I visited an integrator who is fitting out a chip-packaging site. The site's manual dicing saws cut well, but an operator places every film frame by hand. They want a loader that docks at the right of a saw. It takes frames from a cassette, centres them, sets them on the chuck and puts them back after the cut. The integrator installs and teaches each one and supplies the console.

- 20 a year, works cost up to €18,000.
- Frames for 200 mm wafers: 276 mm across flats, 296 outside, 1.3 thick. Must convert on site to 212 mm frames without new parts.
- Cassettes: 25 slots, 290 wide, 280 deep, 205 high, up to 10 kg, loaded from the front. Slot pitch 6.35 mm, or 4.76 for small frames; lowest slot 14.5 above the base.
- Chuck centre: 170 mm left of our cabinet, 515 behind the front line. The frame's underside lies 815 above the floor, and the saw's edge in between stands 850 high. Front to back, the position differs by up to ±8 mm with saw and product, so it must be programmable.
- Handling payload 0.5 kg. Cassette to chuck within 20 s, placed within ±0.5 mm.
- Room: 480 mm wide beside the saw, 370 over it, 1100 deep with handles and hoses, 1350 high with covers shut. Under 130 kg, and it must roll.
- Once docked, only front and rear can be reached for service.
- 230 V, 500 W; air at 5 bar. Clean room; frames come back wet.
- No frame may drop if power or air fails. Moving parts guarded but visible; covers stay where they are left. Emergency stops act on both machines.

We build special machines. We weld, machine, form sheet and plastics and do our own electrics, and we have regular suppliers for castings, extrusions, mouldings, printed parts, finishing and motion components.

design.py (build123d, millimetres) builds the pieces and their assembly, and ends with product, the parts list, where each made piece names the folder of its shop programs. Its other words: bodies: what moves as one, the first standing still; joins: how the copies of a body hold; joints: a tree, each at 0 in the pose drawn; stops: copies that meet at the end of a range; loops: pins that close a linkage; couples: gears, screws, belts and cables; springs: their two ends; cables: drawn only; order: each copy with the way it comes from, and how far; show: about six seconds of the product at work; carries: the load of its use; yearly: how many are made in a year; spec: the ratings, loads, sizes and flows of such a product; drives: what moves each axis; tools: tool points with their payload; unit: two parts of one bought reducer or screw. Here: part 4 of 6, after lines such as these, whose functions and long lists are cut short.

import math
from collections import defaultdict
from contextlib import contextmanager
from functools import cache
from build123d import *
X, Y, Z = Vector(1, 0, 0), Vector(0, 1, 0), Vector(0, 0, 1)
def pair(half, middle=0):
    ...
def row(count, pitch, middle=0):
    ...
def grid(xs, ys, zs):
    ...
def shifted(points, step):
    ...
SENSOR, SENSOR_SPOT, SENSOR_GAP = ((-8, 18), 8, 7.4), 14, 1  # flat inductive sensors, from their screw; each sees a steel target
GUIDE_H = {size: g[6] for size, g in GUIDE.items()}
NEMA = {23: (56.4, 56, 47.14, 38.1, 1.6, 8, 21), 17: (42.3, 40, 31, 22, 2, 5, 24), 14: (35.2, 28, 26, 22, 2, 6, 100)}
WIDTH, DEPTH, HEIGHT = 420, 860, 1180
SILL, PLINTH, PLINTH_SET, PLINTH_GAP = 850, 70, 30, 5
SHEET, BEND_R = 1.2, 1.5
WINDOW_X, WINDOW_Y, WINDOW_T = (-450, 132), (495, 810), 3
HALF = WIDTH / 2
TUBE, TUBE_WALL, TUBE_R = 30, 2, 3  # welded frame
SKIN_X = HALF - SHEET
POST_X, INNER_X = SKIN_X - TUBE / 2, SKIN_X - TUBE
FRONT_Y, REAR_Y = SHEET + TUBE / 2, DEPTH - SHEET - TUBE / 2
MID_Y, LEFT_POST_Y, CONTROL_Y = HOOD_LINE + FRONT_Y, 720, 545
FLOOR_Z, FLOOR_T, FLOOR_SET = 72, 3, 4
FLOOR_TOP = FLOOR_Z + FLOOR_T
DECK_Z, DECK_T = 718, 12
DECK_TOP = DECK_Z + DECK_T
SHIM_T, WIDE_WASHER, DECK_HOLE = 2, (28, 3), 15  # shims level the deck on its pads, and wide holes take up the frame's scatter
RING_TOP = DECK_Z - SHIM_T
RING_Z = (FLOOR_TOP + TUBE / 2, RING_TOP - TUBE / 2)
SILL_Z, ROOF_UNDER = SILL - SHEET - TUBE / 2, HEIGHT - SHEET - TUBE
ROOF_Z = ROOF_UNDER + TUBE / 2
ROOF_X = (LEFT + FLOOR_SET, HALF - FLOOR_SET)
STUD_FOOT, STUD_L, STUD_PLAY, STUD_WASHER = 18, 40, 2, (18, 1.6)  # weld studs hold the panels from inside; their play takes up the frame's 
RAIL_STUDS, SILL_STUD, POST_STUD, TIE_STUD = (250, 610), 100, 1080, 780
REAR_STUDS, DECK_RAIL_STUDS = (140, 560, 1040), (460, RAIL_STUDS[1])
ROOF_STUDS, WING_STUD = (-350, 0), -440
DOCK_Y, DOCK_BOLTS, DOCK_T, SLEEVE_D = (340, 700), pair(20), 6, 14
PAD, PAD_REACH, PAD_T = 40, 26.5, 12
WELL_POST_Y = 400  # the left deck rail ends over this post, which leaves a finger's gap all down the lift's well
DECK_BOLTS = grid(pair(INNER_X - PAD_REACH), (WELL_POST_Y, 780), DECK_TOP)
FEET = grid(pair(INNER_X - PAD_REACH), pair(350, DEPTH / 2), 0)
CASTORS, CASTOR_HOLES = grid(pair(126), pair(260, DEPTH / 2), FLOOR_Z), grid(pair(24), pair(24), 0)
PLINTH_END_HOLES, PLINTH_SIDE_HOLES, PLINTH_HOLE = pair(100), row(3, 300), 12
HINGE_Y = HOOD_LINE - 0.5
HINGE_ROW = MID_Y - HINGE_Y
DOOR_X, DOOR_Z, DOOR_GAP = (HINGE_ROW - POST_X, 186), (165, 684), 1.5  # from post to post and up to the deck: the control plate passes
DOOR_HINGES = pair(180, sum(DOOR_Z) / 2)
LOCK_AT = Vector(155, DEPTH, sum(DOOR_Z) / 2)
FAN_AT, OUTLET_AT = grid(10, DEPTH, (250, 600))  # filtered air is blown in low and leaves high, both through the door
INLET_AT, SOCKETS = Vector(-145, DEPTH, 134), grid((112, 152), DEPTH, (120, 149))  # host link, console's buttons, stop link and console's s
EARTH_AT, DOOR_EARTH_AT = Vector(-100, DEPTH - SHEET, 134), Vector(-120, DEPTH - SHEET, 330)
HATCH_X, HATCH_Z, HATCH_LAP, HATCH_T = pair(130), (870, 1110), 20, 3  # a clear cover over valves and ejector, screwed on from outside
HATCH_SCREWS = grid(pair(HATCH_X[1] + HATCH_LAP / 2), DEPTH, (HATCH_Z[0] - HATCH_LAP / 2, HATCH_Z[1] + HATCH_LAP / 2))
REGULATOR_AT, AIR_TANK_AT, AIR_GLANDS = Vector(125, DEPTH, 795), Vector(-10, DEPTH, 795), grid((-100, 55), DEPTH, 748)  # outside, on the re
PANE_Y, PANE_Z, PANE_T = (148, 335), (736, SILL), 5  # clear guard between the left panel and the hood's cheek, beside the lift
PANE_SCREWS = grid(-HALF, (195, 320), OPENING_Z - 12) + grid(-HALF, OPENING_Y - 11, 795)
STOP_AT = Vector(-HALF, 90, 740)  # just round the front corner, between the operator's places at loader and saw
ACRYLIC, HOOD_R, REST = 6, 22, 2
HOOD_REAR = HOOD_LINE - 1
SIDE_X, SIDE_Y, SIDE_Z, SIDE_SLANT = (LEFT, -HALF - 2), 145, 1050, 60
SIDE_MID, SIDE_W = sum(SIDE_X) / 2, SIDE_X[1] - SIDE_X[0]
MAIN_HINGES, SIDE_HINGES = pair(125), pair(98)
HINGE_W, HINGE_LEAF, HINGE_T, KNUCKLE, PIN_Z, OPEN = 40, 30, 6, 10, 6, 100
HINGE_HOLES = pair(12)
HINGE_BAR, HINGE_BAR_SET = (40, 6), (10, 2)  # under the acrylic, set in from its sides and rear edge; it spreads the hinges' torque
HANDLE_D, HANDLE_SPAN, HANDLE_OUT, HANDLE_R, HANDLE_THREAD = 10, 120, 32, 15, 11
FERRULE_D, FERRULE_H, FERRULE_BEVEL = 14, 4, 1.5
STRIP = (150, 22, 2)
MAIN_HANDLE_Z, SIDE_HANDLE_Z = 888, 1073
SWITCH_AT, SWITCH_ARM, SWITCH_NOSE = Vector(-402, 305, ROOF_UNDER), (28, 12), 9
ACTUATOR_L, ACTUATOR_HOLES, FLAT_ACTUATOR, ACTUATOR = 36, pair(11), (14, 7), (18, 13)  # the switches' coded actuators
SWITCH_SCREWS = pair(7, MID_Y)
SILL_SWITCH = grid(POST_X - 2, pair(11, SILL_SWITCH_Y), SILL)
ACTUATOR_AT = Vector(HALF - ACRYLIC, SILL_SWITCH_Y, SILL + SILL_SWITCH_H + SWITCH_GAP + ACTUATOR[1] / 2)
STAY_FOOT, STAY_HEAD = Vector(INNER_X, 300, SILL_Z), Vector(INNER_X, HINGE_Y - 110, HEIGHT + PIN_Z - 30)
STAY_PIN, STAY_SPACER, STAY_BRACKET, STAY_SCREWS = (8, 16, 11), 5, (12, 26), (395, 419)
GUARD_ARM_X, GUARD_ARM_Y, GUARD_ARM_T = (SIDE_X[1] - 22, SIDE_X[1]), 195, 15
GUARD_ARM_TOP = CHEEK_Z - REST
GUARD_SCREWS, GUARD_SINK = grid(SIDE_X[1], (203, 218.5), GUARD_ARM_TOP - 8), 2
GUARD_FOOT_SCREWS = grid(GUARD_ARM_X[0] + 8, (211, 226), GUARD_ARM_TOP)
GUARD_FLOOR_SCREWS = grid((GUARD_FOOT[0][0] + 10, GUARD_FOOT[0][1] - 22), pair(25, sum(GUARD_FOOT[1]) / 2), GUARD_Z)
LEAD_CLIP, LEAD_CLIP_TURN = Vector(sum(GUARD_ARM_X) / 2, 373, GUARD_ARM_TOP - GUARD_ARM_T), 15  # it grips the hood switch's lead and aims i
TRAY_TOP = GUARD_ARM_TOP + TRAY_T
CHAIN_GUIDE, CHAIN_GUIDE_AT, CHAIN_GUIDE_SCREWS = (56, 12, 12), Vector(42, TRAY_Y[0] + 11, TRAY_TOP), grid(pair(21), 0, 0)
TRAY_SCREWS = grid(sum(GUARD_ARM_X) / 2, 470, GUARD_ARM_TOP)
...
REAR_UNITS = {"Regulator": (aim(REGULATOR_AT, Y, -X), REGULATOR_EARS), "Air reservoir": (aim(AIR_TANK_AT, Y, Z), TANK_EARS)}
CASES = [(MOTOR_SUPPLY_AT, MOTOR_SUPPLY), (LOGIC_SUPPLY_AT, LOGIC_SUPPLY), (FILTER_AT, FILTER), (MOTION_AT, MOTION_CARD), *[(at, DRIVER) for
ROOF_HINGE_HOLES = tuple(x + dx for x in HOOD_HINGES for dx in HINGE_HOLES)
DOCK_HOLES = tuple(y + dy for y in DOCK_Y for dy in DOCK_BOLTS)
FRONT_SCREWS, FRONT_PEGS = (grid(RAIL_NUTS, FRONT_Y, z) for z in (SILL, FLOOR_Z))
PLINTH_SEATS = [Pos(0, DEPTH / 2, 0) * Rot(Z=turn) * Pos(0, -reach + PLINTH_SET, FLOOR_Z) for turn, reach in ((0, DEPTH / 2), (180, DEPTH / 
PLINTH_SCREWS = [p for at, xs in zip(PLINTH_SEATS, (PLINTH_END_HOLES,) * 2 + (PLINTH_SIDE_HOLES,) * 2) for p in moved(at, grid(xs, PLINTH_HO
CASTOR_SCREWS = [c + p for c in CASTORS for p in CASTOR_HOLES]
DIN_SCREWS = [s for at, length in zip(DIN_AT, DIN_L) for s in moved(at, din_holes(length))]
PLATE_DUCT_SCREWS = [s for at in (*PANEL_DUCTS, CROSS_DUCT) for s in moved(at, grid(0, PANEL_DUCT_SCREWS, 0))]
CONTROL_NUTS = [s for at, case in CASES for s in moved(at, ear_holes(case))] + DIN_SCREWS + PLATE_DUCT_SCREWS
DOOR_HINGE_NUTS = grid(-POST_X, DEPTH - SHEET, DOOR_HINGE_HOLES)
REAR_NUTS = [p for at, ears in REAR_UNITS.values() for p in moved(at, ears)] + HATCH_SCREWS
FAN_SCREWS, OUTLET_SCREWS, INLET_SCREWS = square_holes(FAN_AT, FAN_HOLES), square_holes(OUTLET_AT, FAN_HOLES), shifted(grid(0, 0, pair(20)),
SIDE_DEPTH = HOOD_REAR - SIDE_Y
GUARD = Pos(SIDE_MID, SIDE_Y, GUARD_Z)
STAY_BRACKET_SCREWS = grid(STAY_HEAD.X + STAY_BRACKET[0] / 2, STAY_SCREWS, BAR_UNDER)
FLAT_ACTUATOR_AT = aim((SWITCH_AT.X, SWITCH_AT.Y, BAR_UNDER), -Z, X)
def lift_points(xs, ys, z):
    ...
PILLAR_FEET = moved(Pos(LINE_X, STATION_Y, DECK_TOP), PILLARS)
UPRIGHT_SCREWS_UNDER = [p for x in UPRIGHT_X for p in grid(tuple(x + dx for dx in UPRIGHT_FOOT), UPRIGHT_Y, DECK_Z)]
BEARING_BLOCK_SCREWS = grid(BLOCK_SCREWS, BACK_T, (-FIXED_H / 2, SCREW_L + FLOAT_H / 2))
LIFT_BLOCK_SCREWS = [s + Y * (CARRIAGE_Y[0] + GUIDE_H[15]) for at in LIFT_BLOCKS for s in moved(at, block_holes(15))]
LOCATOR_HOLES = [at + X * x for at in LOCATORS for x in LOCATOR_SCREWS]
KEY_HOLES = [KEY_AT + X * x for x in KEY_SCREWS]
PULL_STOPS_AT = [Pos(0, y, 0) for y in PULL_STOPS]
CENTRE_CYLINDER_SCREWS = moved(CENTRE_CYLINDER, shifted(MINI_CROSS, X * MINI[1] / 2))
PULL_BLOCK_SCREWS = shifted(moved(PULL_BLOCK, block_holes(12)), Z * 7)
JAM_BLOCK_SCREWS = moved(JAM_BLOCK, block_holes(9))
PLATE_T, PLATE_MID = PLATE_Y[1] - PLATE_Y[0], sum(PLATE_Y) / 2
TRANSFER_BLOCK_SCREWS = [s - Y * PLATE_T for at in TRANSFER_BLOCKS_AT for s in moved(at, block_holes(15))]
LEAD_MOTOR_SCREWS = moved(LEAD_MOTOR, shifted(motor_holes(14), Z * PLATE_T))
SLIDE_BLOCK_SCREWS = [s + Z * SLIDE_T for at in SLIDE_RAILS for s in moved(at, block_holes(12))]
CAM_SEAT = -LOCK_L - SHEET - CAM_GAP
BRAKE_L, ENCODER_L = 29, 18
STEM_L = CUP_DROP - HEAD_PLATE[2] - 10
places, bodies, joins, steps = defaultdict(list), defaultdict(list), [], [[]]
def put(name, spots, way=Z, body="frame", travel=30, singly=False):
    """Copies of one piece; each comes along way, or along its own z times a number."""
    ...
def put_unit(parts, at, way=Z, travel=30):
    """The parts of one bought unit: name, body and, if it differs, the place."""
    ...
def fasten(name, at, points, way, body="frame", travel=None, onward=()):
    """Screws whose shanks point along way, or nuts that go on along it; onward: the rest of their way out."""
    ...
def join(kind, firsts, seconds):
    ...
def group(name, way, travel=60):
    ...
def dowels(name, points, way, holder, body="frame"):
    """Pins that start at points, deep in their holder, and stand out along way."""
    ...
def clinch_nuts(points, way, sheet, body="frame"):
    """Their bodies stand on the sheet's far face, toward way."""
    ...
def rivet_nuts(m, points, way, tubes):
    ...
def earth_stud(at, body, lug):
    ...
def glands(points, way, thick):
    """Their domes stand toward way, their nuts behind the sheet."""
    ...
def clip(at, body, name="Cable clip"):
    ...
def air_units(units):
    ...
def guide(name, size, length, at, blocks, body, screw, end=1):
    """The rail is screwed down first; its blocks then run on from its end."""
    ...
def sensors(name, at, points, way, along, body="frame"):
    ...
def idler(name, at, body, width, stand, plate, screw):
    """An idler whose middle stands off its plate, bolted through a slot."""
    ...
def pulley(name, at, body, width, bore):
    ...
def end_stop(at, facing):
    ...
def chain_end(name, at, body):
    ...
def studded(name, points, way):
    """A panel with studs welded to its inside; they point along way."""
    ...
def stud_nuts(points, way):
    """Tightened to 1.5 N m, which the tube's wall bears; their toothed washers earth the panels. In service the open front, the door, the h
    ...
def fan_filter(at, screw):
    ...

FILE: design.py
def hinges(name, spots, body, way):
    return [put_unit([(name + " fixed leaf", "frame"), (name + " moving leaf", body)], at, way) for at in spots]


def hinge_screws(spots, sign, screw, body, grip=None):
    for at in spots:
        fasten(screw, at, grid(HINGE_HOLES, sign * HINGE_ROW, HINGE_T), -Z, body)
        if grip:
            fasten("Flange nut M4", at, grid(HINGE_HOLES, sign * HINGE_ROW, -grip), Z, body)


O = Location()
# Screws on the moving axes, and the set screws, go in with thread locker

# ---------------------------------------------------------------- frame, plinth, feet
with group("frame", Z):
    floor = put("Floor plate", O)
    front_posts = put("Front post", [Pos(x, FRONT_Y, 0) for x in pair(POST_X)])
    rear_posts = put("Rear post", [Pos(x, REAR_Y, 0) for x in pair(POST_X)])
    join("weld", front_posts + rear_posts, floor)
    low_rails = put("Docking rail", Pos(-POST_X, 0, RING_Z[0]), -X, travel=40) + put("Long rail", Pos(POST_X, 0, RING_Z[0]) * Rot(Y=180), X, travel=40)
    join("weld", low_rails * 3, front_posts + rear_posts + floor * 2)
    join("weld", put("Docking sleeve", [aim((-SKIN_X, y, RING_Z[0]), X) for y in DOCK_HOLES], -X, travel=40), low_rails[:1])
    pads = put("Thread pad", [Pos(p + Z * FLOOR_TOP) * Rot(Z=180 * (p.X < 0)) for p in FEET])
    join("weld", pads * 2, [low_rails[p.X > 0] for p in FEET] + floor * len(FEET))
    cross_rails = []
    for y, posts in ((FRONT_Y, front_posts), (CONTROL_Y, low_rails), (REAR_Y, rear_posts)):
        cross_rails += put("Cross rail", Pos(0, y, RING_Z[0]) * Rot(X=-90 * (y == FRONT_Y)), travel=40)
        join("weld", posts, cross_rails[-1:])
    lower_posts = put("Lower post", [Pos(x, y, RING_Z[0] + TUBE / 2) for x, y in ((-POST_X, WELL_POST_Y), (POST_X, MID_Y))])
    join("weld", lower_posts, low_rails)
    with group("partition", Z):
        partition = studded("Partition", PARTITION_PINS, Y)
    join("weld", low_rails + cross_rails[1:2], partition)  # stitch welds; the seams are filled with sealant
    deck_rails = put("Deck rail", Pos(-POST_X, 0, RING_Z[1]), -X, travel=40) + put("Long rail", Pos(POST_X, 0, RING_Z[1]) * Rot(Y=180), X, travel=40)
    join("weld", deck_rails * 2 + deck_rails[1:], rear_posts + lower_posts + front_posts[1:])
    for y, z, posts in ((CONTROL_Y, RING_Z[1], deck_rails), (REAR_Y, RING_Z[1], rear_posts), (FRONT_Y, SILL_Z, front_posts)):
        cross_rails += put("Cross rail", Pos(0, y, z) * Rot(X=90 * (y == FRONT_Y)), Y if y > FRONT_Y else -Y, travel=40)
        join("weld", posts, cross_rails[-1:])
    join("weld", cross_rails[3:4], partition)
    join("weld", put("Thread pad", [Pos(p.X, p.Y, RING_TOP - PAD_T) * Rot(Z=180 * (p.X < 0)) for p in DECK_BOLTS]), [deck_rails[p.X > 0] for p in DECK_BOLTS])
    upper_posts = put("Upper post", [Pos(-POST_X, LEFT_POST_Y, RING_TOP), Pos(POST_X, MID_Y, RING_TOP) * Rot(Z=180)])
    join("weld", upper_posts, deck_rails)
    join("weld", put("Left sill", Pos(-POST_X, 0, SILL_Z)), front_posts[:1])
    sill = put("Right sill", Pos(POST_X, 0, SILL_Z), X, travel=40)
    join("weld", [front_posts[1], upper_posts[1]], sill)
    beams = put("Roof beam", [Pos(0, y, ROOF_Z) for y in (MID_Y, REAR_Y)])
    join("weld", [upper_posts[1], *rear_posts], [beams[0], beams[1], beams[1]])
    ties = put("Roof tie", [Pos(x, 0, ROOF_Z) for x in (ROOF_X[0] + TUBE / 2, -POST_X, POST_X)], travel=40)
    join("weld", ties * 2 + ties[1:2], beams[:1] * 3 + beams[1:] * 3 + upper_posts[:1])
    join("weld", put("Hanger", [Pos(x, HANGER_Y, TRAY_TOP) for x in HANGERS], -Z, travel=45), beams[:1])
    rivet_nuts(4, DOOR_HINGE_NUTS, Y, rear_posts[:1])
    rivet_nuts(6, [STAY_FOOT], -X, sill)
    rivet_nuts(4, shifted(SILL_SWITCH, -Z * SHEET), Z, sill)
    rivet_nuts(4, shifted(FRONT_SCREWS, -Z * SHEET), Z, cross_rails[-1:])
    rivet_nuts(4, grid(ROOF_HINGE_HOLES, MID_Y, HEIGHT - SHEET), Z, beams[:1])
    rivet_nuts(4, grid(SWITCH_AT.X, SWITCH_SCREWS, ROOF_UNDER), -Z, beams[:1])
    clinch_nuts(shifted(moved(PC_AT, ear_holes(PC)), -Z * FLOOR_T), -Z, floor)
    for k, (at, xs) in enumerate(zip(PLINTH_SEATS, (PLINTH_END_HOLES,) * 2 + (PLINTH_SIDE_HOLES,) * 2)):
        with group(f"plinth {k + 1}", -Z, 80):
            strip = put("Plinth end" if k < 2 else "Plinth side", at)
            clinch_nuts(moved(at, grid(xs, PLINTH_HOLE, -SHEET)), -Z, strip)
    fasten("Cap screw M4x10", O, PLINTH_SCREWS, -Z, travel=60)
    fasten("Cap screw M4x8", O, FRONT_PEGS, Z)  # their heads are the front panel's pegs
    for p in CASTORS:
        put_unit([("Castor fork", "frame"), ("Castor wheel", "frame")], Pos(p) * Rot(Z=90 if p.Y > DEPTH / 2 else -90), -Z, 80)
    fasten("Cap screw M6x12", O, shifted(CASTOR_SCREWS, -Z * 2), Z)
    fasten("Flange nut M6", O, shifted(CASTOR_SCREWS, Z * FLOOR_T), -Z)
    put("Levelling foot", [Pos(p) for p in FEET], -Z, travel=110)  # they carry it at work; the castors are for moving it on a level floor
    put("Nut M8", [Pos(p + Z * (FLOOR_TOP + PAD_T)) for p in FEET])
glands(PARTITION_GLANDS, -Y, SHEET)

# ---------------------------------------------------------------- deck, uprights, bulkhead
put("Deck shim", [Pos(p.X, p.Y, RING_TOP) for p in DECK_BOLTS])  # each is peeled or doubled until the deck lies on all four without rocking
with group("deck", [Z * 1, -Y * 140, -X * 450]):
    deck = put("Deck", O)
    dowels("Dowel 5x16", grid(UPRIGHT_X, UPRIGHT_Y, DECK_TOP - 8), Z, deck)
    put("Upright", [Pos(x, UPRIGHT_Y, DECK_TOP) for x in UPRIGHT_X])
    fasten("Cap screw M6x20", O, shifted(UPRIGHT_SCREWS_UNDER, Z * 6.5), Z)
    join("press", put("Cable bush", [Pos(p) for p in BUSHES], [Z * 14, Y * 40]), deck)
    put("Deck gland", Pos(LOOP_HOLE))
    DUCT = aim((UPRIGHT_X[1], UPRIGHT_Y + UPRIGHT[1] / 2, sum(DUCT_Z) / 2), Y, -X)
    put("Wiring duct", DUCT, Y)
    fasten("Cap screw M4x10", O, grid(UPRIGHT_X[1], UPRIGHT_Y + UPRIGHT[1] / 2 + 1.5, DUCT_SCREWS), -Y)
    bulkhead = put("Bulkhead", O)
    for at, ears in BULKHEAD_UNITS.values():
        clinch_nuts(moved(at, shifted(ears, -Z * BULKHEAD_T)), -Plane(at).z_dir, bulkhead)
    fasten("Cap screw M4x12", O, shifted(BULKHEAD_SCREWS, Z * BULKHEAD_T), -Z)
put("Deck washer", [Pos(p) for p in DECK_BOLTS])
fasten("Cap screw M8x30", O, shifted(DECK_BOLTS, Z * WIDE_WASHER[1]), -Z)
SEAL_OUT = SEAL[0] / 2 - SEAL_SQUEEZE
join("glue", put("Short deck seal", [Pos(-DECK_X - SEAL_OUT, y, RING_TOP) for y in SHORT_SEAL_Y], -X), deck_rails[:1])  # self-adhesive
join("glue", put("Deck seal", Pos(DECK_X + SEAL_OUT, DECK_Y[1] - SEAL[1] / 2, RING_TOP), X), deck_rails[1:])
join("glue", put("Deck seal", Pos(0, DECK_Y[1] + SEAL_OUT, RING_TOP) * Rot(Z=90), Y), cross_rails[4:5])
join("glue", put("Deck seal", Pos(0, CONTROL_Y + (TUBE + SEAL[0]) / 2, DECK_Z + SEAL_SQUEEZE - SEAL[2]) * Rot(Z=90), [-Z * 40, Y * 330]), cross_rails[3:4])

# ---------------------------------------------------------------- A1 lift
SCREW_AT = LIFT * Pos(0, SCREW_Y, 0)
with group("lift", [-Z * 45, -Y * 560]):
    backplate = put("Backplate", LIFT)
    dowels("Dowel 5x16", moved(LIFT, grid(BACK_DOWELS, BACK_T / 2, BACK_Z[1] - 9)), Z, backplate)
    put("Lift rib", [LIFT * Pos(x, 0, 0) for x in RIB_X], Y)
    fasten("Cap screw M5x20", LIFT, grid(RIB_X, 5.5, RIB_SCREWS_Z), Y)
    for rail, carriage in zip(LIFT_RAILS, LIFT_BLOCKS):
        guide("Lift guide", 15, LIFT_RAIL_L, LIFT * rail, [HOLDER * carriage], "lift", "Cap screw M4x20")
    sensors("Top sensor", LIFT, LIFT_SENSORS, -Y, Z)
    with group("lift screw", -Y, 80):
        ball_screw, ball_nut = put_unit([("Ball screw", "lift screw"), ("Ball nut", "lift", SCREW_AT * Pos(0, 0, CARRIAGE_Z + NUT_Z))], SCREW_AT)
        lift_carriage = put("Lift carriage", HOLDER, Z, "lift", 100)
        fasten("Cap screw M4x20", HOLDER, shifted(NUT_SCREWS, Z * (NUT_Z - 10)), Z, "lift")
        with group("fixed bearing", -Z, 70):
            put("Fixed bearing block", LIFT)
            for z in (-16, -8):
                put_unit([("Thrust bearing outer", "frame"), ("Thrust bearing inner", "lift screw")], SCREW_AT * Pos(0, 0, z))
            put("Bearing retainer", LIFT)
            fasten("Flat screw M4x12", LIFT, RETAINER_SCREWS, -Z)  # tightened crosswise to 0.6 N m
            low_buffers = put("Large buffer", [LIFT * Pos(x, SCREW_Y, RETAINER_T) for x in BUFFER_X])
        put("Bearing spacer", SCREW_AT * Pos(0, 0, -FIXED_H - 1), -Z, "lift screw", 40)
        put("Screw lock nut", SCREW_AT * Pos(0, 0, -FIXED_H - 9), -Z, "lift screw", 35)
        with group("floating bearing", Z, 40):
            put("Floating bearing block", LIFT * Pos(0, 0, SCREW_L))
            top_buffers = put("Large buffer", [LIFT * aim((x, SCREW_Y, SCREW_L), -Z) for x in BUFFER_X], -Z)
        top_bearing = put_unit([("Top bearing outer", "frame"), ("Top bearing inner", "lift screw")], SCREW_AT * Pos(0, 0, SCREW_L))
        join("press", top_bearing[1:], [ball_screw])
        put("Circlip", SCREW_AT * Pos(0, 0, SCREW_L + 7), Z, "lift screw")
    fasten("Cap screw M4x16", HOLDER, shifted(LIFT_BLOCK_SCREWS, Y * 6.5), Y, "lift")
    fasten("Cap screw M5x25", LIFT, BEARING_BLOCK_SCREWS, -Y)
    coupling = put("Coupling", SCREW_AT * Pos(0, 0, -68), -Z, "lift screw")
    put("Lift motor plate", LIFT * Pos(0, 0, LIFT_MOTOR_Z), -Z)
    fasten("Cap screw M5x20", LIFT, grid(MOTOR_PLATE_SCREWS, BACK_T / 2, LIFT_MOTOR_Z), Z)
    at = LIFT * LIFT_MOTOR
    lift_motor = put_unit([("Lift motor", "frame"), ("Lift rotor", "lift screw"), ("Lift brake", "frame", at * Pos(0, 0, -NEMA[23][1])), ("Lift encoder", "frame", at * Pos(0, 0, -NEMA[23][1] - BRAKE_L))], at, -Z)
    fasten("Cap screw M5x12", at, shifted(motor_holes(23), -Z * 5), Z, travel=110)
    join("clamp", [ball_screw, lift_motor[1]], coupling)
    for sign in (-1, 1):
        dowels("Dowel 5x16", moved(HOLDER, grid(sign * (CARRIAGE_W / 2 - 9), ARM_Y, ARM_DOWELS)), sign * X, lift_carriage, "lift")
        with group("left arm" if sign < 0 else "right arm", sign * X):
            put("Holder arm", HOLDER * Pos(sign * (CARRIAGE_W + ARM_T) / 2 - ARM_T / 2, 0, 0), sign * X, "lift")
            if sign > 0:
                fasten("Button screw M3x6", HOLDER, grid(LIFT_SENSORS[0].X, ARM_REAR, 0), -Y, "lift")
                chain_end("Lift chain end", HOLDER * ARM_CHAIN_AT, "lift")
                for p in ARM_CLIPS:
                    clip(HOLDER * aim(p, X, Z), "lift")
        fasten("Cap screw M5x20", HOLDER, grid(sign * (CARRIAGE_W / 2 + ARM_T), ARM_Y, ARM_SCREWS), -sign * X, "lift")
    with group("chain bracket", [Y * 3, X * 100]):
        put("Chain bracket", LIFT, Y)
        chain_end("Lift chain end", LIFT * BRACKET_CHAIN_AT, "frame")
        clip(LIFT * aim(BRACKET_CLIP, -X, Z), "frame")
    fasten("Cap screw M4x12", LIFT, shifted(CHAIN_BRACKET_SCREWS, Y * CHAIN_BRACKET_T), -Y)
    put("Platform", PLATFORM, Z, "lift")
    fasten("Flat screw M4x16", PLATFORM, PLATFORM_SCREWS, -Z, "lift")
    put("Locator", [PLATFORM * Pos(p) for p in LOCATORS], Z, "lift")
    put("Cassette key", PLATFORM * Pos(KEY_AT), Z, "lift")
    fasten("Cap screw M4x10", PLATFORM, shifted(LOCATOR_HOLES + KEY_HOLES, Z * (KEY[2] - 4.2)), -Z, "lift")
    put("Cassette sensor", [PLATFORM * Pos(p) for p in CASSETTE_SENSORS], -Z, "lift")
    put("Thin nut M8", [PLATFORM * Pos(p.X, p.Y, -PLATFORM_T - 4) for p in CASSETTE_SENSORS], -Z, "lift", 40)
    put("Mouth sensor", PLATFORM * Pos(MOUTH_SENSOR), Z, "lift", 55)
    put("Thin nut M12", PLATFORM * Pos(MOUTH_SENSOR.X, MOUTH_SENSOR.Y, -PLATFORM_T - 4), -Z, "lift", 45)
    put("Stop stud", PLATFORM * Pos(STUD_AT), Z, "lift")
    fasten("Cap screw M4x16", PLATFORM, [STUD_AT - Z * PLATFORM_T], Z, "lift")
fasten("Cap screw M6x25", O, lift_points(BACK_SCREWS, (BACK_T / 2,), DECK_TOP), -Z)
fasten("Cap screw M5x25", O, lift_points(RIB_X, RIB_SCREWS_Y, DECK_TOP), -Z)

# ---------------------------------------------------------------- A2 puller, A3 jaw, A4 centring rails
put("Pillar", [Pos(p) for p in PILLAR_FEET], travel=60)
JAW_CYLINDER = PULLER * aim((0, JAW_Y, JAW_Z + JAW_T), -Z, -X)

with group("table", [Z * 130, -Y * 860]):
    table = put("Rail plate", TABLE)
    join("press", put("Cable bush", [TABLE * Pos(p) for p in TABLE_HOLES]), table)
    puller_motor = put_unit([("Puller motor", "frame"), ("Puller rotor", "puller motor")], TABLE * PULL_MOTOR, -Z)
    fasten("Cap screw M3x8", TABLE * PULL_MOTOR, shifted(motor_holes(17), Z * (TABLE_T - 3.5)), -Z)
    puller_pulley = pulley("Puller pulley", TABLE * PULL_MOTOR * Pos(0, 0, TABLE_T + BELT_Z), "puller motor", BELT_W, NEMA[17][5])
    puller_idler = idler("Idler", TABLE * Pos(PULL_BELT_X, PULL_IDLER_Y, 0), "puller idler", BELT_W, BELT_Z, TABLE_T, "Cap screw M5x40")
    rail_idlers = [idler("Idler", TABLE * aim((x, RAILS_Y, -TABLE_T), -Z, X), body, BELT_W, BELT_Z, TABLE_T, "Cap screw M5x40") for x, body in zip(pair(EQUAL_SPAN / 2), ("left idler", "right idler"))]
    guide("Puller guide", 12, PULL_RAIL_L, TABLE * PULL_RAIL, [PULLER * PULL_BLOCK], "puller", "Cap screw M3x10", -1)
    puller_buffers = [end_stop(TABLE * at, facing) for at, facing in zip(PULL_STOPS_AT, (1, -1))]
    sensors("End sensor", TABLE, PULL_SENSORS, Z, -X)
    chain_end("Small chain end", TABLE * TABLE_CHAIN_END, "frame")
    put("Photo sensor", TABLE * Pos(FRAME_SENSOR))
    fasten("Cap screw M3x10", TABLE * Pos(FRAME_SENSOR), grid(0, PHOTO_EARS, 4), -Z)
    puller_carriage = put("Puller carriage", PULLER, Z, "puller")
    fasten("Cap screw M3x10", PULLER, PULL_BLOCK_SCREWS, -Z, "puller", 55)
    dowels("Dowel 4x10", moved(PULLER, grid(JAM_PIN[0], 6 - PULL_BLOCK_L / 2, JAM_PIN[1])), -Y, puller_carriage, "puller")
    put("Chain mount", PULLER, -X, "puller")
    fasten("Cap screw M3x25", PULLER, shifted(CHAIN_MOUNT_SCREWS, X * (CHAIN_MOUNT_X[0] - CHAIN_MOUNT_X[1])), X, "puller")
    chain_end("Small chain end", PULLER * PULLER_CHAIN_END, "puller")
    guide("Jam guide", 9, JAM_RAIL_L, PULLER * JAM_RAIL, [PULLER * JAM_BLOCK], "gripper", "Cap screw M3x10")
    sensors("End sensor", PULLER, [JAM_SENSOR], Z, Y, "puller")
    jam_springs = put("Jam spring", PULLER * aim((0, JAW_WALL[1], JAM_ROD_Z), Y), -Y, "puller", 40)
    with group("gripper", -Y, 60):
        put("Lower jaw", PULLER, Z, "gripper")
        with group("upper jaw", Z, 40):
            upper_jaw = put("Upper jaw", PULLER * Pos(0, 0, JAW_Z), Z, "jaw")
            join("glue", put("Jaw pad", PULLER * Pos(0, JAW_PAD_Y, JAW_Z), -Z, "jaw"), upper_jaw)
        jaw_springs = put("Spring", [PULLER * Pos(p + Z * (JAW_Z + JAW_GUIDE)) for p in JAW_PINS], Z, "gripper")
        put("Jaw pin", [PULLER * Pos(p + Z * (JAW_Z - PIN_SEAT + JAW_PIN_L)) for p in JAW_PINS], Z, "gripper", 45)  # with a film of PFPE clean-room grease, renewed at each service
        jaw_cylinder = put_unit([("Jaw cylinder", "jaw"), ("Jaw piston", "gripper")], JAW_CYLINDER)
        fasten("Cap screw M3x30", JAW_CYLINDER, shifted(MINI_AXIAL, -Z * MINI[2]), Z, "jaw")
        fasten("Flat screw M3x12", PULLER, grid(0, JAW_Y, JAW_Z - JAW_T), Z, "gripper")
    put("Jam rod", PULLER * aim((0, PULL_BLOCK_L / 2, JAM_ROD_Z), Y), Y, "gripper", 70)
    with group("jam plate", Z, 30):
        jam_plate = put("Jam plate", PULLER, Z, "gripper")
        join("press", put("Dowel 5x16", PULLER * aim(JAM_FLAG, -Z), Z, "gripper"), jam_plate)  # the jam sensor's flag
    over = Z * (JAM_PLATE[2][1] - JAW_WALL_TOP)
    fasten("Cap screw M3x8", PULLER, shifted(JAM_BLOCK_SCREWS, over), -Z, "gripper")
    fasten("Cap screw M3x12", PULLER, shifted(JAM_PLATE_SCREWS, over), -Z, "gripper")
    put("Nut M4", PULLER * Pos(0, JAW_Y, JAM_PLATE[2][1]), Z, "gripper", 10)
    jaw_stop = put("Cap screw M4x16", PULLER * Pos(0, JAW_Y, JAW_Z + JAW_T + MINI[2] + JAW_OPEN + 16), Z, "gripper", 24)
    end_stop(TABLE * CENTRE_STOP, 0)
    at = TABLE * RAIL_SIDES[0] * aim((BELT_POST_X - CLAMP_L / 2 - 20, BELT_POST_Y, BUFFER_Z), -X)
    put("Nut M4", at * Pos(0, 0, -20 + BELT_POST_X - CLAMP_L / 2 - CENTRE_STOP_X + END_STOP[1] / 2), -X, travel=10)
    stop_screw = put("Cap screw M4x20", at, -X, travel=24)
    centre_cylinder = put_unit([("Centring cylinder", "frame"), ("Centring piston", "left rail")], TABLE * CENTRE_CYLINDER)
    fasten("Cap screw M3x20", TABLE, CENTRE_CYLINDER_SCREWS, -Z)
    belt_posts = [put("Belt post", TABLE * hand * Pos(BELT_POST_X, BELT_POST_Y, 0), Z, body, 70)[0] for hand, body in zip(RAIL_SIDES, ("right rail", "left rail"))]
    fasten("Cap screw M3x30", TABLE * RAIL_SIDES[1], grid(BELT_POST_X + CLAMP_L / 2, BELT_POST_Y, MINI[1] / 2), -X, "left rail")
    put("Puller belt", TABLE * aim((PULL_BELT_X, PULL_IDLER_Y, BELT_Z), Z, Y), None)
    put("Centring belt", TABLE * Pos(-EQUAL_SPAN / 2, RAILS_Y, EQUAL_Z), None)
    clamps = []
    for at, body, out in ((PULLER * aim((PULL_BLOCK_X[1], 0, BELT_Z), X, Y), "puller", Z), *((TABLE * hand * aim((BELT_POST_X, CLAMP_FACE, EQUAL_Z), -Y, X), body, -Z) for hand, body in zip(RAIL_SIDES, ("right rail", "left rail")))):
        clamps += put("Belt clamp", at, [Plane(at).z_dir * 3, out * 40], body)
        fasten("Cap screw M3x10", at, grid(0, clamp_holes(BELT_W), CLAMP_T), -Z, body)
    for hand, body in zip(RAIL_SIDES, ("right rail", "left rail")):
        at = TABLE * hand
        for rail, y in zip(SHORT_RAILS, SHOE_Y):
            guide("Short guide", 9, SHORT_RAIL_L, at * rail, [at * Pos(SHOE_X, y, 0)], body, "Cap screw M3x10")
            shoe = put("Rail shoe", at * Pos(SHOE_X, y, GUIDE_H[9]), Z, body)
            dowels("Dowel 3x10", moved(at, grid(SHOE_X, y, RAIL_Z[0] - 5.5)), Z, shoe, body)
fasten("Cap screw M6x70", TABLE, PILLARS, -Z)
for hand, body in zip(RAIL_SIDES, ("right rail", "left rail")):
    at = TABLE * hand
    put("Guide rail", at, [Z * 60, -Y * 720], body)
    fasten("Flat screw M3x20", at, [s + Vector(SHOE_X, y, RAIL_Z[1] - GUIDE_H[9]) for y in SHOE_Y for s in block_holes(9)], -Z, body)
    fasten("Flat screw M3x12", at, grid(tuple(BELT_POST_X + x for x in BELT_POST_SCREWS), BELT_POST_Y, RAIL_Z[1]), -Z, body)
air_units(BULKHEAD_UNITS)
glands(BULKHEAD_GLANDS, -Y, BULKHEAD_T)

# ---------------------------------------------------------------- A5 transfer, A6 correction, A7 pick-up
STEMS = grid(pair(CUP), pair(CUP), -HEAD_PLATE[2])
with group("beam", [-Y * 12, -X * 760]):
    beam = put("Beam", BEAM, -Y)
    dowels("Dowel 5x16", moved(BEAM, grid(UPRIGHT_X, BEAM_T - 8, UPRIGHT_DOWEL)), Y, beam)
    guide("Transfer guide", 15, TRANSFER_RAIL_L, BEAM * TRANSFER_RAIL, [TRANSFER * at for at in TRANSFER_BLOCKS_AT[::-1]], "transfer", "Cap screw M4x20", -1)
    transfer_buffers = [end_stop(BEAM * at, facing) for at, facing in zip(TRANSFER_STOPS_AT, (-1, 1))]
    sensors("Top sensor", BEAM, TRANSFER_SENSORS, -Y, X)
    at = BEAM * TRANSFER_MOTOR
    put("Motor spacer", [at * Pos(p) for p in motor_holes(23)], -Y)
    with group("transfer motor", -Y):
        transfer_motor = put_unit([("Transfer motor", "frame"), ("Transfer rotor", "transfer motor"), ("Transfer encoder", "frame", at * Pos(0, 0, -NEMA[23][1]))], at)
        transfer_pulley = pulley("Transfer pulley", at * Pos(0, 0, SPACER[1] + WIDE_BELT_Y), "transfer motor", WIDE_BELT_W, NEMA[23][5])
    fasten("Cap screw M5x12", at, shifted(motor_holes(23), -Z * 5), Z, travel=90)
    transfer_idler = idler("Wide idler", BEAM * aim((DRIVE_X - DRIVE_SPAN, 0, DRIVE_Z), -Y, X), "transfer idler", WIDE_BELT_W, -WIDE_BELT_Y, BEAM_T, "Cap screw M5x50")
    with group("carriage", -Y):
        put("Transfer carriage", TRANSFER, -Y, "transfer")
        shelf = put("Shelf", TRANSFER, -Y, "transfer")
        fasten("Cap screw M5x20", TRANSFER, grid(SHELF_SCREWS, PLATE_Y[1] - 5.5, sum(SHELF_Z) / 2), -Y, "transfer")
        dowels("Stop pin", moved(TRANSFER, grid(STOP_PIN_X, SLIDE_Y, SHELF_Z[1] - 12)), Z, shelf, "transfer")
        put("Nut M4", TRANSFER * aim((0, PLATE_Y[1], TARGET_Z), Y, X), Y, "transfer")
        fasten("Cap screw M4x25", TRANSFER, grid(0, -SENSOR[2] - SENSOR_GAP - 4, TARGET_Z), -Y, "transfer")  # its head is the sensors' target
        at = TRANSFER * LEAD_MOTOR
        lead_motor = put_unit([("Correction motor", "transfer"), ("Lead screw", "lead screw")], at, Y, 110)
        fasten("Cap screw M3x12", TRANSFER, shifted(LEAD_MOTOR_SCREWS, Y * 3.5), Y, "transfer")
        lead_nut = put("Lead nut", TRANSFER * aim((LEAD_X, WEB_Y[1], LEAD_Z), -Y, X), -Y, "slide", 45)
    fasten("Cap screw M4x12", TRANSFER, shifted(TRANSFER_BLOCK_SCREWS, Y * 4.5), Y, "transfer")
    for rail in SLIDE_RAILS:
        guide("Slide guide", 12, SLIDE_RAIL_L, TRANSFER * rail, [TRANSFER * rail], "slide", "Cap screw M3x10", -1)
    sensors("Top sensor", TRANSFER, [SLIDE_SENSOR], Z, -Y, "transfer")
    put("Belt bridge", TRANSFER, Z, "transfer")
    fasten("Cap screw M3x16", TRANSFER, grid(BRIDGE_SCREWS, PLATE_MID, BRIDGE_TOP), -Z, "transfer")
    put("Transfer belt", BEAM * aim((DRIVE_X - DRIVE_SPAN, WIDE_BELT_Y, DRIVE_Z), -Y, X), None)
    at = TRANSFER * Pos(0, WIDE_BELT_Y, BRIDGE_TOP)
    clamps += put("Wide belt clamp", at, [Z * 6, -Y * 40], "transfer")
    fasten("Cap screw M3x12", at, grid(0, clamp_holes(WIDE_BELT_W), CLAMP_T), -Z, "transfer")
    with group("slide table", Z, 30):
        put("Slide table", TRANSFER, Z, "slide")
        fasten("Cap screw M4x8", TRANSFER, [SLIDE_TARGET], Z, "slide")
    fasten("Cap screw M3x8", TRANSFER, shifted(SLIDE_BLOCK_SCREWS, -Z * 5), -Z, "slide")
    put("Slide web", TRANSFER, -Y, "slide")
    fasten("Cap screw M4x16", TRANSFER, grid(SLIDE_SCREWS, WEB_Y[0] + 4.5, SLIDE_Z + SLIDE_T / 2), Y, "slide")
    fasten("Cap screw M3x16", TRANSFER, grid(LEAD_X, WEB_Y[0], tuple(LEAD_Z + z for z in LEAD_NUT_SCREWS)), Y, "slide")
    lifter = put_unit([("Pick-up cylinder", "slide"), ("Pick-up piston", "head")], TRANSFER * LIFTER_AT, -Y)
    fasten("Cap screw M4x35", TRANSFER * LIFTER_AT, shifted(LIFTER_SCREWS, Y * (LIFTER_SINK - LIFTER[1] / 2)), Y, "slide")
    with group("head", -Z):
        put("Pick-up plate", HEAD, Z, "head")
        put("Vacuum distributor", HEAD * Pos(0, DISTRIBUTOR_Y, 0), Z, "head")
        clip(HEAD * Pos(HEAD_CLIP) * Rot(Z=180), "head")
        bar = -HEAD_PLATE[2] - CUP_BAR[2]
        put("Cup bar", [HEAD * Pos(0, y, bar) for y in pair(CUP)], -Z, "head")
        fasten("Cap screw M4x12", HEAD, grid(CUP_BAR_SCREWS, pair(CUP), 0), -Z, "head")
        put("Tie rod", [HEAD * aim((x, 0, bar + CUP_BAR[2] / 2), Y) for x in TIE_RODS], Z, "head")
        for sign in (-1, 1):
            fasten("Cap screw M3x25", HEAD, grid(TIE_RODS, sign * (CUP + CUP_BAR[1] / 2), bar + CUP_BAR[2] / 2), -sign * Y, "head")
        put("Cup stem", [HEAD * Pos(p) * Rot(Z=90 if p.Y < 0 else -90) for p in STEMS], Z, "head", 75)
        put("Thin nut M8", [HEAD * Pos(p - Z * (CUP_BAR[2] + 4)) for p in STEMS], -Z, "head", 65)
        put("Suction cup", [HEAD * Pos(p - Z * STEM_L) for p in STEMS], -Z, "head")
    fasten("Cap screw M4x12", HEAD, shifted(LIFTER_PLATE_SCREWS, -Z * HEAD_PLATE[2]), Z, "head")
fasten("Cap screw M6x20", BEAM, grid(UPRIGHT_X, 6.5, UPRIGHT_SCREWS), Y)
put("Chain arm", TRANSFER, [Z * 3, -Y * 260], "transfer")
fasten("Cap screw M3x8", TRANSFER, grid(CHAIN_ARM_SCREWS, PLATE_MID, PLATE_Z[1] + CHAIN_ARM_T), -Z, "transfer")
chain_end("Chain end", TRANSFER * ARM_CHAIN_END, "transfer")

# ---------------------------------------------------------------- chain tray, guard, hood switch
with group("tray", [-Z * 2, -Y * 100]):
    put("Chain tray", O)
    chain_end("Chain end", TRAY_CHAIN_END, "frame")
    put("Chain guide", Pos(CHAIN_GUIDE_AT))
    fasten("Cap screw M4x20", Pos(CHAIN_GUIDE_AT), shifted(CHAIN_GUIDE_SCREWS, Z * CHAIN_GUIDE[2]), -Z)
    put("Guard arm", O, -Z)
    fasten("Cap screw M5x20", O, shifted(TRAY_SCREWS, Z * (5.5 - GUARD_ARM_T)), Z)
    clip(aim(LEAD_CLIP, -Z, X.rotate(Axis.Z, LEAD_CLIP_TURN)), "frame", "Lead clip")
fasten("Cap screw M8x40", O, grid(HANGERS[0], HANGER_Y, GUARD_ARM_TOP - GUARD_ARM_T), Z, travel=90)
fasten("Cap screw M8x30", O, grid(HANGERS[1], HANGER_Y, GUARD_ARM_TOP), Z, travel=90)
with group("guard", [X * 8, -Y * 120]):
    guard = put("Guard front", GUARD, -Y)
    guard_floor = put("Guard floor", GUARD, Y)
    guard_ends = put("Guard gusset", GUARD * Pos(-SIDE_W / 2, 0, 0)) + put("Guard bracket", GUARD * Pos(SIDE_W / 2 - ACRYLIC, 0, 0))
    join("glue", guard_floor + guard_ends * 2, guard * 3 + guard_floor * 2)  # solvent cement
    put("Guard foot", O, Z, travel=70)
    fasten("Button screw M4x12", O, GUARD_FLOOR_SCREWS, Z)
fasten("Cap screw M5x25", O, GUARD_FOOT_SCREWS, -Z)
fasten("Button screw M3x16", O, shifted(GUARD_SCREWS, -X * GUARD_SINK), -X)
with group("side switch", -Z, 40):
    put("Switch arm", Pos(SWITCH_AT))
    put("Side hood switch", Pos(SWITCH_AT), Z, travel=70)
    put("Switch nut", Pos(SWITCH_AT - Z * (SWITCH_ARM[1] + 4)), -Z, travel=55)
fasten("Cap screw M4x20", O, grid(SWITCH_AT.X, SWITCH_SCREWS, ROOF_UNDER - SWITCH_ARM[1] + 4.5), Z)

# ---------------------------------------------------------------- panels and door
LEFT_PINS, RIGHT_PINS = (
    [*grid(x, RAIL_STUDS, RING_Z[0]), *grid(x, upper, RING_Z[1]), Vector(x, SILL_STUD, SILL_Z), Vector(x, post, POST_STUD)]
    for x, upper, post in ((-SKIN_X, DECK_RAIL_STUDS, LEFT_POST_Y), (SKIN_X, RAIL_STUDS, MID_Y))
)
RIGHT_PINS += grid(SKIN_X, TIE_STUD, ROOF_Z)
REAR_PINS = grid(pair(POST_X), DEPTH - SHEET, REAR_STUDS) + grid(WING_STUD, DEPTH - SHEET, ROOF_Z)
ROOF_PINS = grid(ROOF_STUDS, (MID_Y, REAR_Y), HEIGHT - SHEET)
DOOR_SPOTS = [aim((DOOR_X[0], DEPTH, z), Y, -Z) for z in DOOR_HINGES]
LOCK = aim(LOCK_AT, Y, X)
with group("left panel", -X):
    clinch_nuts(shifted(PANE_SCREWS, X * SHEET), X, studded("Left panel", LEFT_PINS, X))
    put("Stop button", aim(STOP_AT, -X), -X, travel=40)
    put("Panel nut", aim(STOP_AT + X * SHEET, X), X)
stud_nuts(LEFT_PINS, X)
put("Lift guard", O, -X)
fasten("Button screw M4x10", O, shifted(PANE_SCREWS, -X * PANE_T), X)
put("Docking bracket", [Pos(-HALF, y, RING_Z[0]) for y in DOCK_Y], -X)
fasten("Cap screw M8x30", O, grid(-HALF - DOCK_T, DOCK_HOLES, RING_Z[0]), X)
with group("right panel", X):
    studded("Right panel", RIGHT_PINS, -X)
stud_nuts(RIGHT_PINS, -X)
with group("rear panel", Y):
    panel = studded("Rear panel", [*REAR_PINS, EARTH_AT], -Y)
    earth_stud(EARTH_AT, "frame", X)
    clinch_nuts(shifted(REAR_NUTS, -Y * SHEET), -Y, panel)
    put("Mains inlet", aim(INLET_AT, Y, Z), Y)
    fasten("Flat screw M3x10", O, shifted(INLET_SCREWS, Y * 3), -Y)
    fasten("Lock nut M3", O, shifted(INLET_SCREWS, -Y * SHEET), Y)
    put("Panel socket", [aim(p, Y) for p in SOCKETS], Y)
    put("Panel nut", [aim(p - Y * SHEET, -Y) for p in SOCKETS], -Y)
    glands(AIR_GLANDS, Y, SHEET)
stud_nuts(REAR_PINS, -Y)
air_units(REAR_UNITS)

# The controls go in through the door's opening, and come out the same way once their plugs are drawn
put("Washer nut M6", [aim(p + Y * CONTROL_STAND, -Y) for p in PARTITION_PINS], Y, travel=STUD_L)
put("Computer", PC_AT, [Z * 100, Y * 260])
fasten("Cap screw M4x8", PC_AT, shifted(ear_holes(PC), Z * 3), -Z, travel=140, onward=[Y * 200])
with group("controls", Y, 330):
    plate = put("Control plate", PANEL, Y)
    clinch_nuts(moved(PANEL, shifted(CONTROL_NUTS, -Z * CONTROL[2])), -Y, plate)
    for name, (at, case) in zip(("Motor supply", "Logic supply", "Mains filter", "Motion card", *["Stepper driver"] * 4), CASES):
        put(name, PANEL * at, Y)
        fasten("Cap screw M4x8", PANEL * at, shifted(ear_holes(case), Z * 3), -Z)
    din_rails = [put(name, PANEL * at, Y) for name, at in zip(("Short DIN rail", "DIN rail"), DIN_AT)]
    fasten("Cap screw M4x8", PANEL, shifted(DIN_SCREWS, Z * 1), -Z)
    for k, units in enumerate(((("Breaker", -43), ("Terminal row", 18)), (("Safety relay", -59), ("Safety relay", -35), ("Contactor", -9), ("Contactor", 19), ("Host relays", 52)))):
        for name, x in units:
            join("clamp", put(name, PANEL * DIN_AT[k] * Pos(x, 0, 0), -X, travel=160), din_rails[k])
    put("Standoff", [PANEL * BOARD_AT * Pos(p) for p in BOARD_HOLES], Y)
    put("IO board", PANEL * BOARD_AT * Pos(0, 0, STANDOFF), Y)
    fasten("Cap screw M3x6", PANEL * BOARD_AT, shifted(BOARD_HOLES, Z * (STANDOFF + BOARD[2])), -Z)
    put("Panel duct", [PANEL * at for at in PANEL_DUCTS], Y)
    put("Cross duct", PANEL * CROSS_DUCT, Y)
    fasten("Cap screw M4x8", PANEL, shifted(PLATE_DUCT_SCREWS, Z * 1.5), -Z, travel=70)
fasten("Washer nut M6", PANEL, CONTROL_STUDS, -Z, travel=STUD_L)

with group("door", Y):
    door = put("Door", O, Y, "door")
    join("weld", door, put("Weld stud", aim(DOOR_EARTH_AT, -Y), -Y, "door"))
    earth_stud(DOOR_EARTH_AT, "door", -Z)
    clinch_nuts(shifted(OUTLET_SCREWS, -Y * SHEET), -Y, door, "door")
    put("Fan", aim(FAN_AT - Y * SHEET, -Y, X), -Y, "door")
    fan_filter(FAN_AT, "Cap screw M4x35")
    fasten("Flange nut M4", O, shifted(FAN_SCREWS, -Y * (SHEET + 25)), Y, "door")
    hinges("Door hinge", DOOR_SPOTS, "door", Y)
    hinge_screws(DOOR_SPOTS, -1, "Flat screw M4x16", "door", SHEET)
    put_unit([("Lock barrel", "door"), ("Lock plug", "lock")], LOCK, Y, 45)
    put("Lock nut", LOCK * Pos(0, 0, -SHEET - 3), -Y, "door", 40)
hinge_screws(DOOR_SPOTS, 1, "Flat screw M4x20", "frame")
through_outlet = [OUTLET_AT - LOCK_AT, Y * 100]
put("Lock cam", LOCK * Pos(0, 0, CAM_SEAT), [-Y * 20, *through_outlet], "lock")
fasten("Lock screw M4x8", LOCK, grid(0, 0, CAM_SEAT - 2), Z, "lock", onward=through_outlet)
fan_filter(OUTLET_AT, "Cap screw M4x8")
put("Front panel", O, [-Z * 6, -Y * 60])

steps[-1][-1]["turn"] = {"at": [0, 12, PLINTH + SHEET], "axis": list(X), "angle": 2}  # hooked on its pegs, and swung upright
fasten("Button screw M4x16", O, FRONT_SCREWS, -Z)
join("glue", put("Hood rest", [aim((x, 7.5, SILL), -Z) for x in pair(150)]), ["Front panel-1"])
join("glue", put("Hood rest", [aim((SIDE_X[1] - 4, y, GUARD_ARM_TOP), -Z) for y in (250, 330)]), ["Guard arm-1"])
put("Main hood switch", Pos(sum(SILL_SWITCH, Vector()) / 2))
fasten("Cap screw M4x20", O, shifted(SILL_SWITCH, Z * 8.5), -Z)
with group("top cover", Z, 180):
    cover = studded("Top cover", ROOF_PINS, -Z)
    ledges = [*put("Window ledge", [Pos(x, sum(WINDOW_Y) / 2, HEIGHT - SHEET) for x in WINDOW_X], -Z)]
    for name, bay in (("Short ledge", (WINDOW_X[0], -POST_X)), ("Window ledge", (-POST_X, WINDOW_X[1]))):
        ledges += put(name, [Pos(sum(bay) / 2, y, HEIGHT - SHEET) * Rot(Z=90) for y in WINDOW_Y], -Z)
    join("weld", ledges, cover)  # spot welds
stud_nuts(ROOF_PINS, -Z)
put("Air hatch", O, Y)
fasten("Button screw M4x10", O, shifted(HATCH_SCREWS, Y * HATCH_T), -Y)
join("glue", put("Window", Pos(sum(WINDOW_X) / 2, sum(WINDOW_Y) / 2, HEIGHT - SHEET)) * len(ledges), ledges)  # a fixed guard: bonded all round with elastic glazing adhesive

# ---------------------------------------------------------------- hoods
STAY_WAY = (STAY_HEAD - STAY_FOOT).normalized()
STAY_ROD_AT, STAY_TUBE_AT = (aim(p - X * (STAY_SPACER + STAY_PIN[1]) / 2, STAY_WAY, X) for p in (STAY_FOOT, STAY_HEAD))
put("Stay spacer", aim(STAY_FOOT, -X), -X)
put_unit([("Gas spring tube", "stay tube"), ("Gas spring rod", "stay rod", STAY_ROD_AT)], STAY_TUBE_AT, -X)
put("Stay pin", aim(STAY_FOOT - X * STAY_PIN[1], -X), -X, travel=40)
hood_hinges = {}
for body, bar, at, width, depth, cheeks, xs, handle in (
    ("main hood", "Main hinge bar", MAIN_HOOD, WIDTH, HOOD_REAR, ("Left cheek", "Right cheek"), MAIN_HINGES, MAIN_HANDLE_Z),
    ("side hood", "Side hinge bar", SIDE_HOOD, SIDE_W, SIDE_DEPTH, ("Side cheek", "Side cheek"), SIDE_HINGES, SIDE_HANDLE_Z),
):
    spots = [at * Pos(x, HINGE_Y - HOOD_REAR, 0) for x in xs]
    with group(body, Z, 340):
        shell = put(body.capitalize(), at, Z, body)
        walls = [put(name, at * Pos(x, 0, 0), way, body)[0] for name, x, way in zip(cheeks, (-width / 2, width / 2 - ACRYLIC), (-X, X))]
        join("glue", walls, shell)  # solvent cement
        put("Handle ferrule", [at * aim((x, -depth, handle - HEIGHT), -Y) for x in pair(HANDLE_SPAN / 2)], -Y, body)
        put("Handle", at * Pos(0, -depth - FERRULE_H, handle - HEIGHT), -Y, body)
        put("Handle strip", at * Pos(0, ACRYLIC - depth, handle - HEIGHT), Y, body)
        fasten("Cap screw M5x20", at, grid(pair(HANDLE_SPAN / 2), ACRYLIC + STRIP[2] - depth, handle - HEIGHT), -Y, body)
        hood_hinges[body] = hinges("Hinge", spots, body, Z)
        join("glue", put(bar, at, -Z, body), shell)  # clear elastic adhesive, over its whole face
        hinge_screws(spots, -1, "Flat screw M4x20", body)
        if body == "main hood":  # the actuators' screws are set in epoxy, which spares the acrylic, and their sockets are plugged with it
            spot_on_cheek = aim(ACTUATOR_AT, -X, Z)
            put("Main hood actuator", spot_on_cheek, -X, body)
            fasten("Button screw M3x30", spot_on_cheek, grid(0, ACTUATOR_HOLES, -ACRYLIC), Z, body)
            fasten("Lock nut M3", spot_on_cheek, grid(0, ACTUATOR_HOLES, ACTUATOR[0]), -Z, body)
            put("Stay bracket", O, -Z, body)
            fasten("Cap screw M4x25", O, shifted(STAY_BRACKET_SCREWS, Z * (HINGE_BAR[1] - STAY_BRACKET[1])), Z, body)
        else:
            put("Side hood actuator", FLAT_ACTUATOR_AT, -Z, body)
            fasten("Flat screw M3x12", FLAT_ACTUATOR_AT, grid(0, ACTUATOR_HOLES, FLAT_ACTUATOR[1]), -Z, body)
    hinge_screws(spots, 1, "Flat screw M4x20", "frame")

to_side = [-Z * 250, -X * 450]  # through the opening toward the saw
put("Stay spacer", aim(STAY_HEAD, -X), [-Y * 25, -X * 40, Y * 25, *to_side], "main hood")
put("Stay pin", aim(STAY_HEAD - X * STAY_PIN[1], -X), [-X * 40, *to_side], "main hood")


# ================================================================ cables and tubes
# Mains   100 to 240 V, 500 VA: inlet with switch and fuse, filter, breaker C6, both supplies. Earth: inlet, earth stud, door, terminal row and control plate.
# 48 V    7.3 A from the motor supply, through both contactors in series, to the four drivers (4.2 A peak each, 1.5 mm2).
# 24 V    6.5 A from the logic supply to the terminal row, and on through a fuse terminal each: computer (3.15 A); motion card, fan, I/O board,
#         the safety relays, and their switched branch (2 A). On the board, 2 A guards sensors and outputs, and 1 A the switched outputs.
# A1      lift motor 2.8 A on driver 4, and its brake, 0.3 A, on that driver's brake output, fed from the switched branch: it lets go only while the motor holds.
#         Encoder, home and two limit sensors and the mouth sensor on the motion card, which moves the lift only while the mouth is clear;
#         the two cassette sensors on the I/O board. The platform's three leads run through the lift's drag chain.
# A2, A3  puller motor 1.5 A on driver 3; home, end and jam sensors on the motion card; frame sensor and jaw valve on the I/O board.
# A4      centring valve and two reed switches on the I/O board.
# A5      transfer motor 2.8 A on driver 2; its encoder and two limit sensors on the motion card.
# A6, A7  correction motor 1 A on driver 1, its home sensor on the motion card, the pick-up's reed switches on the I/O board, all through the upper drag chain;
#         pick-up, dump and vacuum valves, the vacuum switch and both pressure switches on the I/O board.
# Bus     the I/O board hangs on the motion card's I2C port through a buffer, by a short lead of its own; no limit or interlock passes it. Its watchdog clears its outputs.
# Air     regulator, non-return valve and reservoir, dump valve with a pressure switch behind it, three cylinder valves. Air opens the jaw and springs shut it.
#         The ejector is fed ahead of the non-return valve. Its valve holds its state without power, and its check valve and reservoir keep the frame
#         on the cups without air; when the supply pressure falls, the air reservoir sets the frame down.
# Stop    relay 1 takes the stop button, the console's (console socket) and the saw's (stop link), two channels each. The second pairs of contacts
#         of the loader's and the console's buttons go in series, free of potential, through the stop link into the saw's stop circuit.
# Guards  relay 2 takes both hood switches. Two of its contacts, free of potential, lie in series with the buttons' in the saw's stop circuit,
#         one in each channel: an open hood, or a loader that is switched off, stops the saw too.
#         The two relays' contacts lie in series and feed the switched branch: both contactors, the brake, the dump and cylinder valves; the vacuum stays.
#         A mirror contact of each contactor lies in each relay's feedback loop, so a welded one blocks the reset, whose button is on the console.
#         Both relays' status contacts and the four drivers' ready outputs go to the motion card. Loss of the switched branch clears the board's
#         outputs, so a reset alone moves nothing; puller and correction, which have no encoder, are homed again after every stop.
# Host    ready, chuck in position and chuck vacuum to the I/O board, start, finished and fault from the motion card, each through a relay to the host socket.
cables = []
CORD, SIGNAL, AIR, EARTH = "black rubber", "grey plastic", "blue plastic", "green plastic"
LEAD_D, TUBE_D, LANE_Y, CHAIN_SPARE = 2.5, 4, BUSHES[0].Y, 5


def cable(d, finish, *way):
    """A run through its corners, each rounded to three diameters or to its fourth number; a body's name says what carries the corners after it."""
    body, corners, through = "frame", [], []
    for item in way:
        if isinstance(item, str):
            body = item
        else:
            x, y, z, radius, *_ = (*item, 3.05 * d)
            corners.append((body, Vector(x, y, z), radius))
    for k, (body, p, radius) in enumerate(corners):
        before, after = (corners[max(k, 1)][1] - corners[max(k, 1) - 1][1]).normalized(), (corners[min(k + 1, len(corners) - 1)][1] - corners[min(k, len(corners) - 2)][1]).normalized()
        reach = radius * math.tan(math.radians(before.get_angle(after)) / 2)
        for at, heading in ((p - before * reach, before), (p + after * reach, after))[: 1 + (reach > 0.1)]:
            if not through or (at - Vector(through[-1][1])).length > 0.2:
                through.append([body, [round(v, 1) for v in at], [round(v, 3) for v in heading]])
    cables.append({"d": d, "finish": finish, "through": through})


def spot(copy, x, y, z):
    name, _, number = copy.rpartition("-")
    return (places[name][int(number) - 1] * Pos(x, y, z)).position


def inside(at, *points):
    return moved(at, [Vector(p) for p in points])


def in_chain(chain, body, moving, fixed, run, across, out):
    """A lane of a drag chain, across from its middle and out from its neutral line: from the moving bracket, run further to the loop, and back to the fixed one."""
    start, end = (spot(copy, 0, CHAIN_SOCKET[0], CHAIN_WALL[1] + chain[1] / 2) for copy in (moving, fixed))
    aside, along = (spot(moving, *way) - spot(moving, 0, 0, 0) for way in (X * across, Y))
    over = start - end - along * along.dot(start - end)
    outward, radius = over.normalized() * out, over.length / 2 + out
    turn = start + aside + along * (CHAIN_SOCKET[1] - CHAIN_SOCKET[0] + run + radius)
    return [body, start + aside + outward, (*(turn + outward), radius), "frame", (*(turn - over - outward), radius), end + aside - outward]


def drag_chain(chain, lane):
    for corner in grid(pair((chain[0] + CHAIN_WALL[0]) / 2), pair(chain[1] / 2 + 1), 0):
        cable(CHAIN_WALL[0], "black plastic", *lane(corner.X, corner.Y))


def case_plug(copy, case, end=1, across=0):
    return spot(copy, end * (case[0] / 2 - 10), across, case[2] + 8)


def board_plug(x, edge=-1):
    return spot("IO board-1", x, edge * TERMINAL_Y, BOARD[2] + TERMINAL_H)


def board_input(channel):
    return board_plug(INPUT_PLUGS[channel // 4] + 3.5 * (channel % 4 - 2), 1)


def card_pin(channel, edge=-1):
    """The lower row has the inputs, the upper one the encoders and outputs."""
    return spot("Motion card-1", row(24, CARD_STRIP[0] / 24)[channel], edge * CARD_STRIP[1], MOTION_CARD[2] + 8)


def terminals(copy, size):
    """The lower and the upper row of a unit on the rail."""
    return [spot(copy, 0, y, size[2] - 16) for y in pair(size[1] / 2 - 4)]


def sensor_lead(copy, clear=9):
    return [spot(copy, SENSOR[0][0] - back, 0, 4) for back in (0, clear)]


def motor_socket(copy, size):
    return spot(copy, 0, -NEMA[size][0] / 2 - 5, 5.5 - NEMA[size][1])


def bundle(count, radius):
    """Lines side by side, round the axis of a gland or clip that lies along y."""
    return [(X * radius).rotate(Axis.Y, 360 * k / count) for k in range(count)]


def duct_z(plug):
    """Plugs above the middle of the third tier take the upper duct, all others the lower."""
    return CONTROL_Z + PANEL_DUCT_Y[plug.Z > CONTROL_Z + TIERS[2]] + row(3, 6)[len(cables) % 3]


def from_plug(plug):
    y = max(plug.Y + 30, PANEL.position.Y + PANEL_DUCT[1] + 16)
    return [plug, Vector(plug.X, y, plug.Z), Vector(plug.X, y, duct_z(plug))]


def from_behind(x, y, plug):
    """Up or down the free space behind the door, to the plug's duct."""
    return [Vector(x, y, duct_z(plug))]
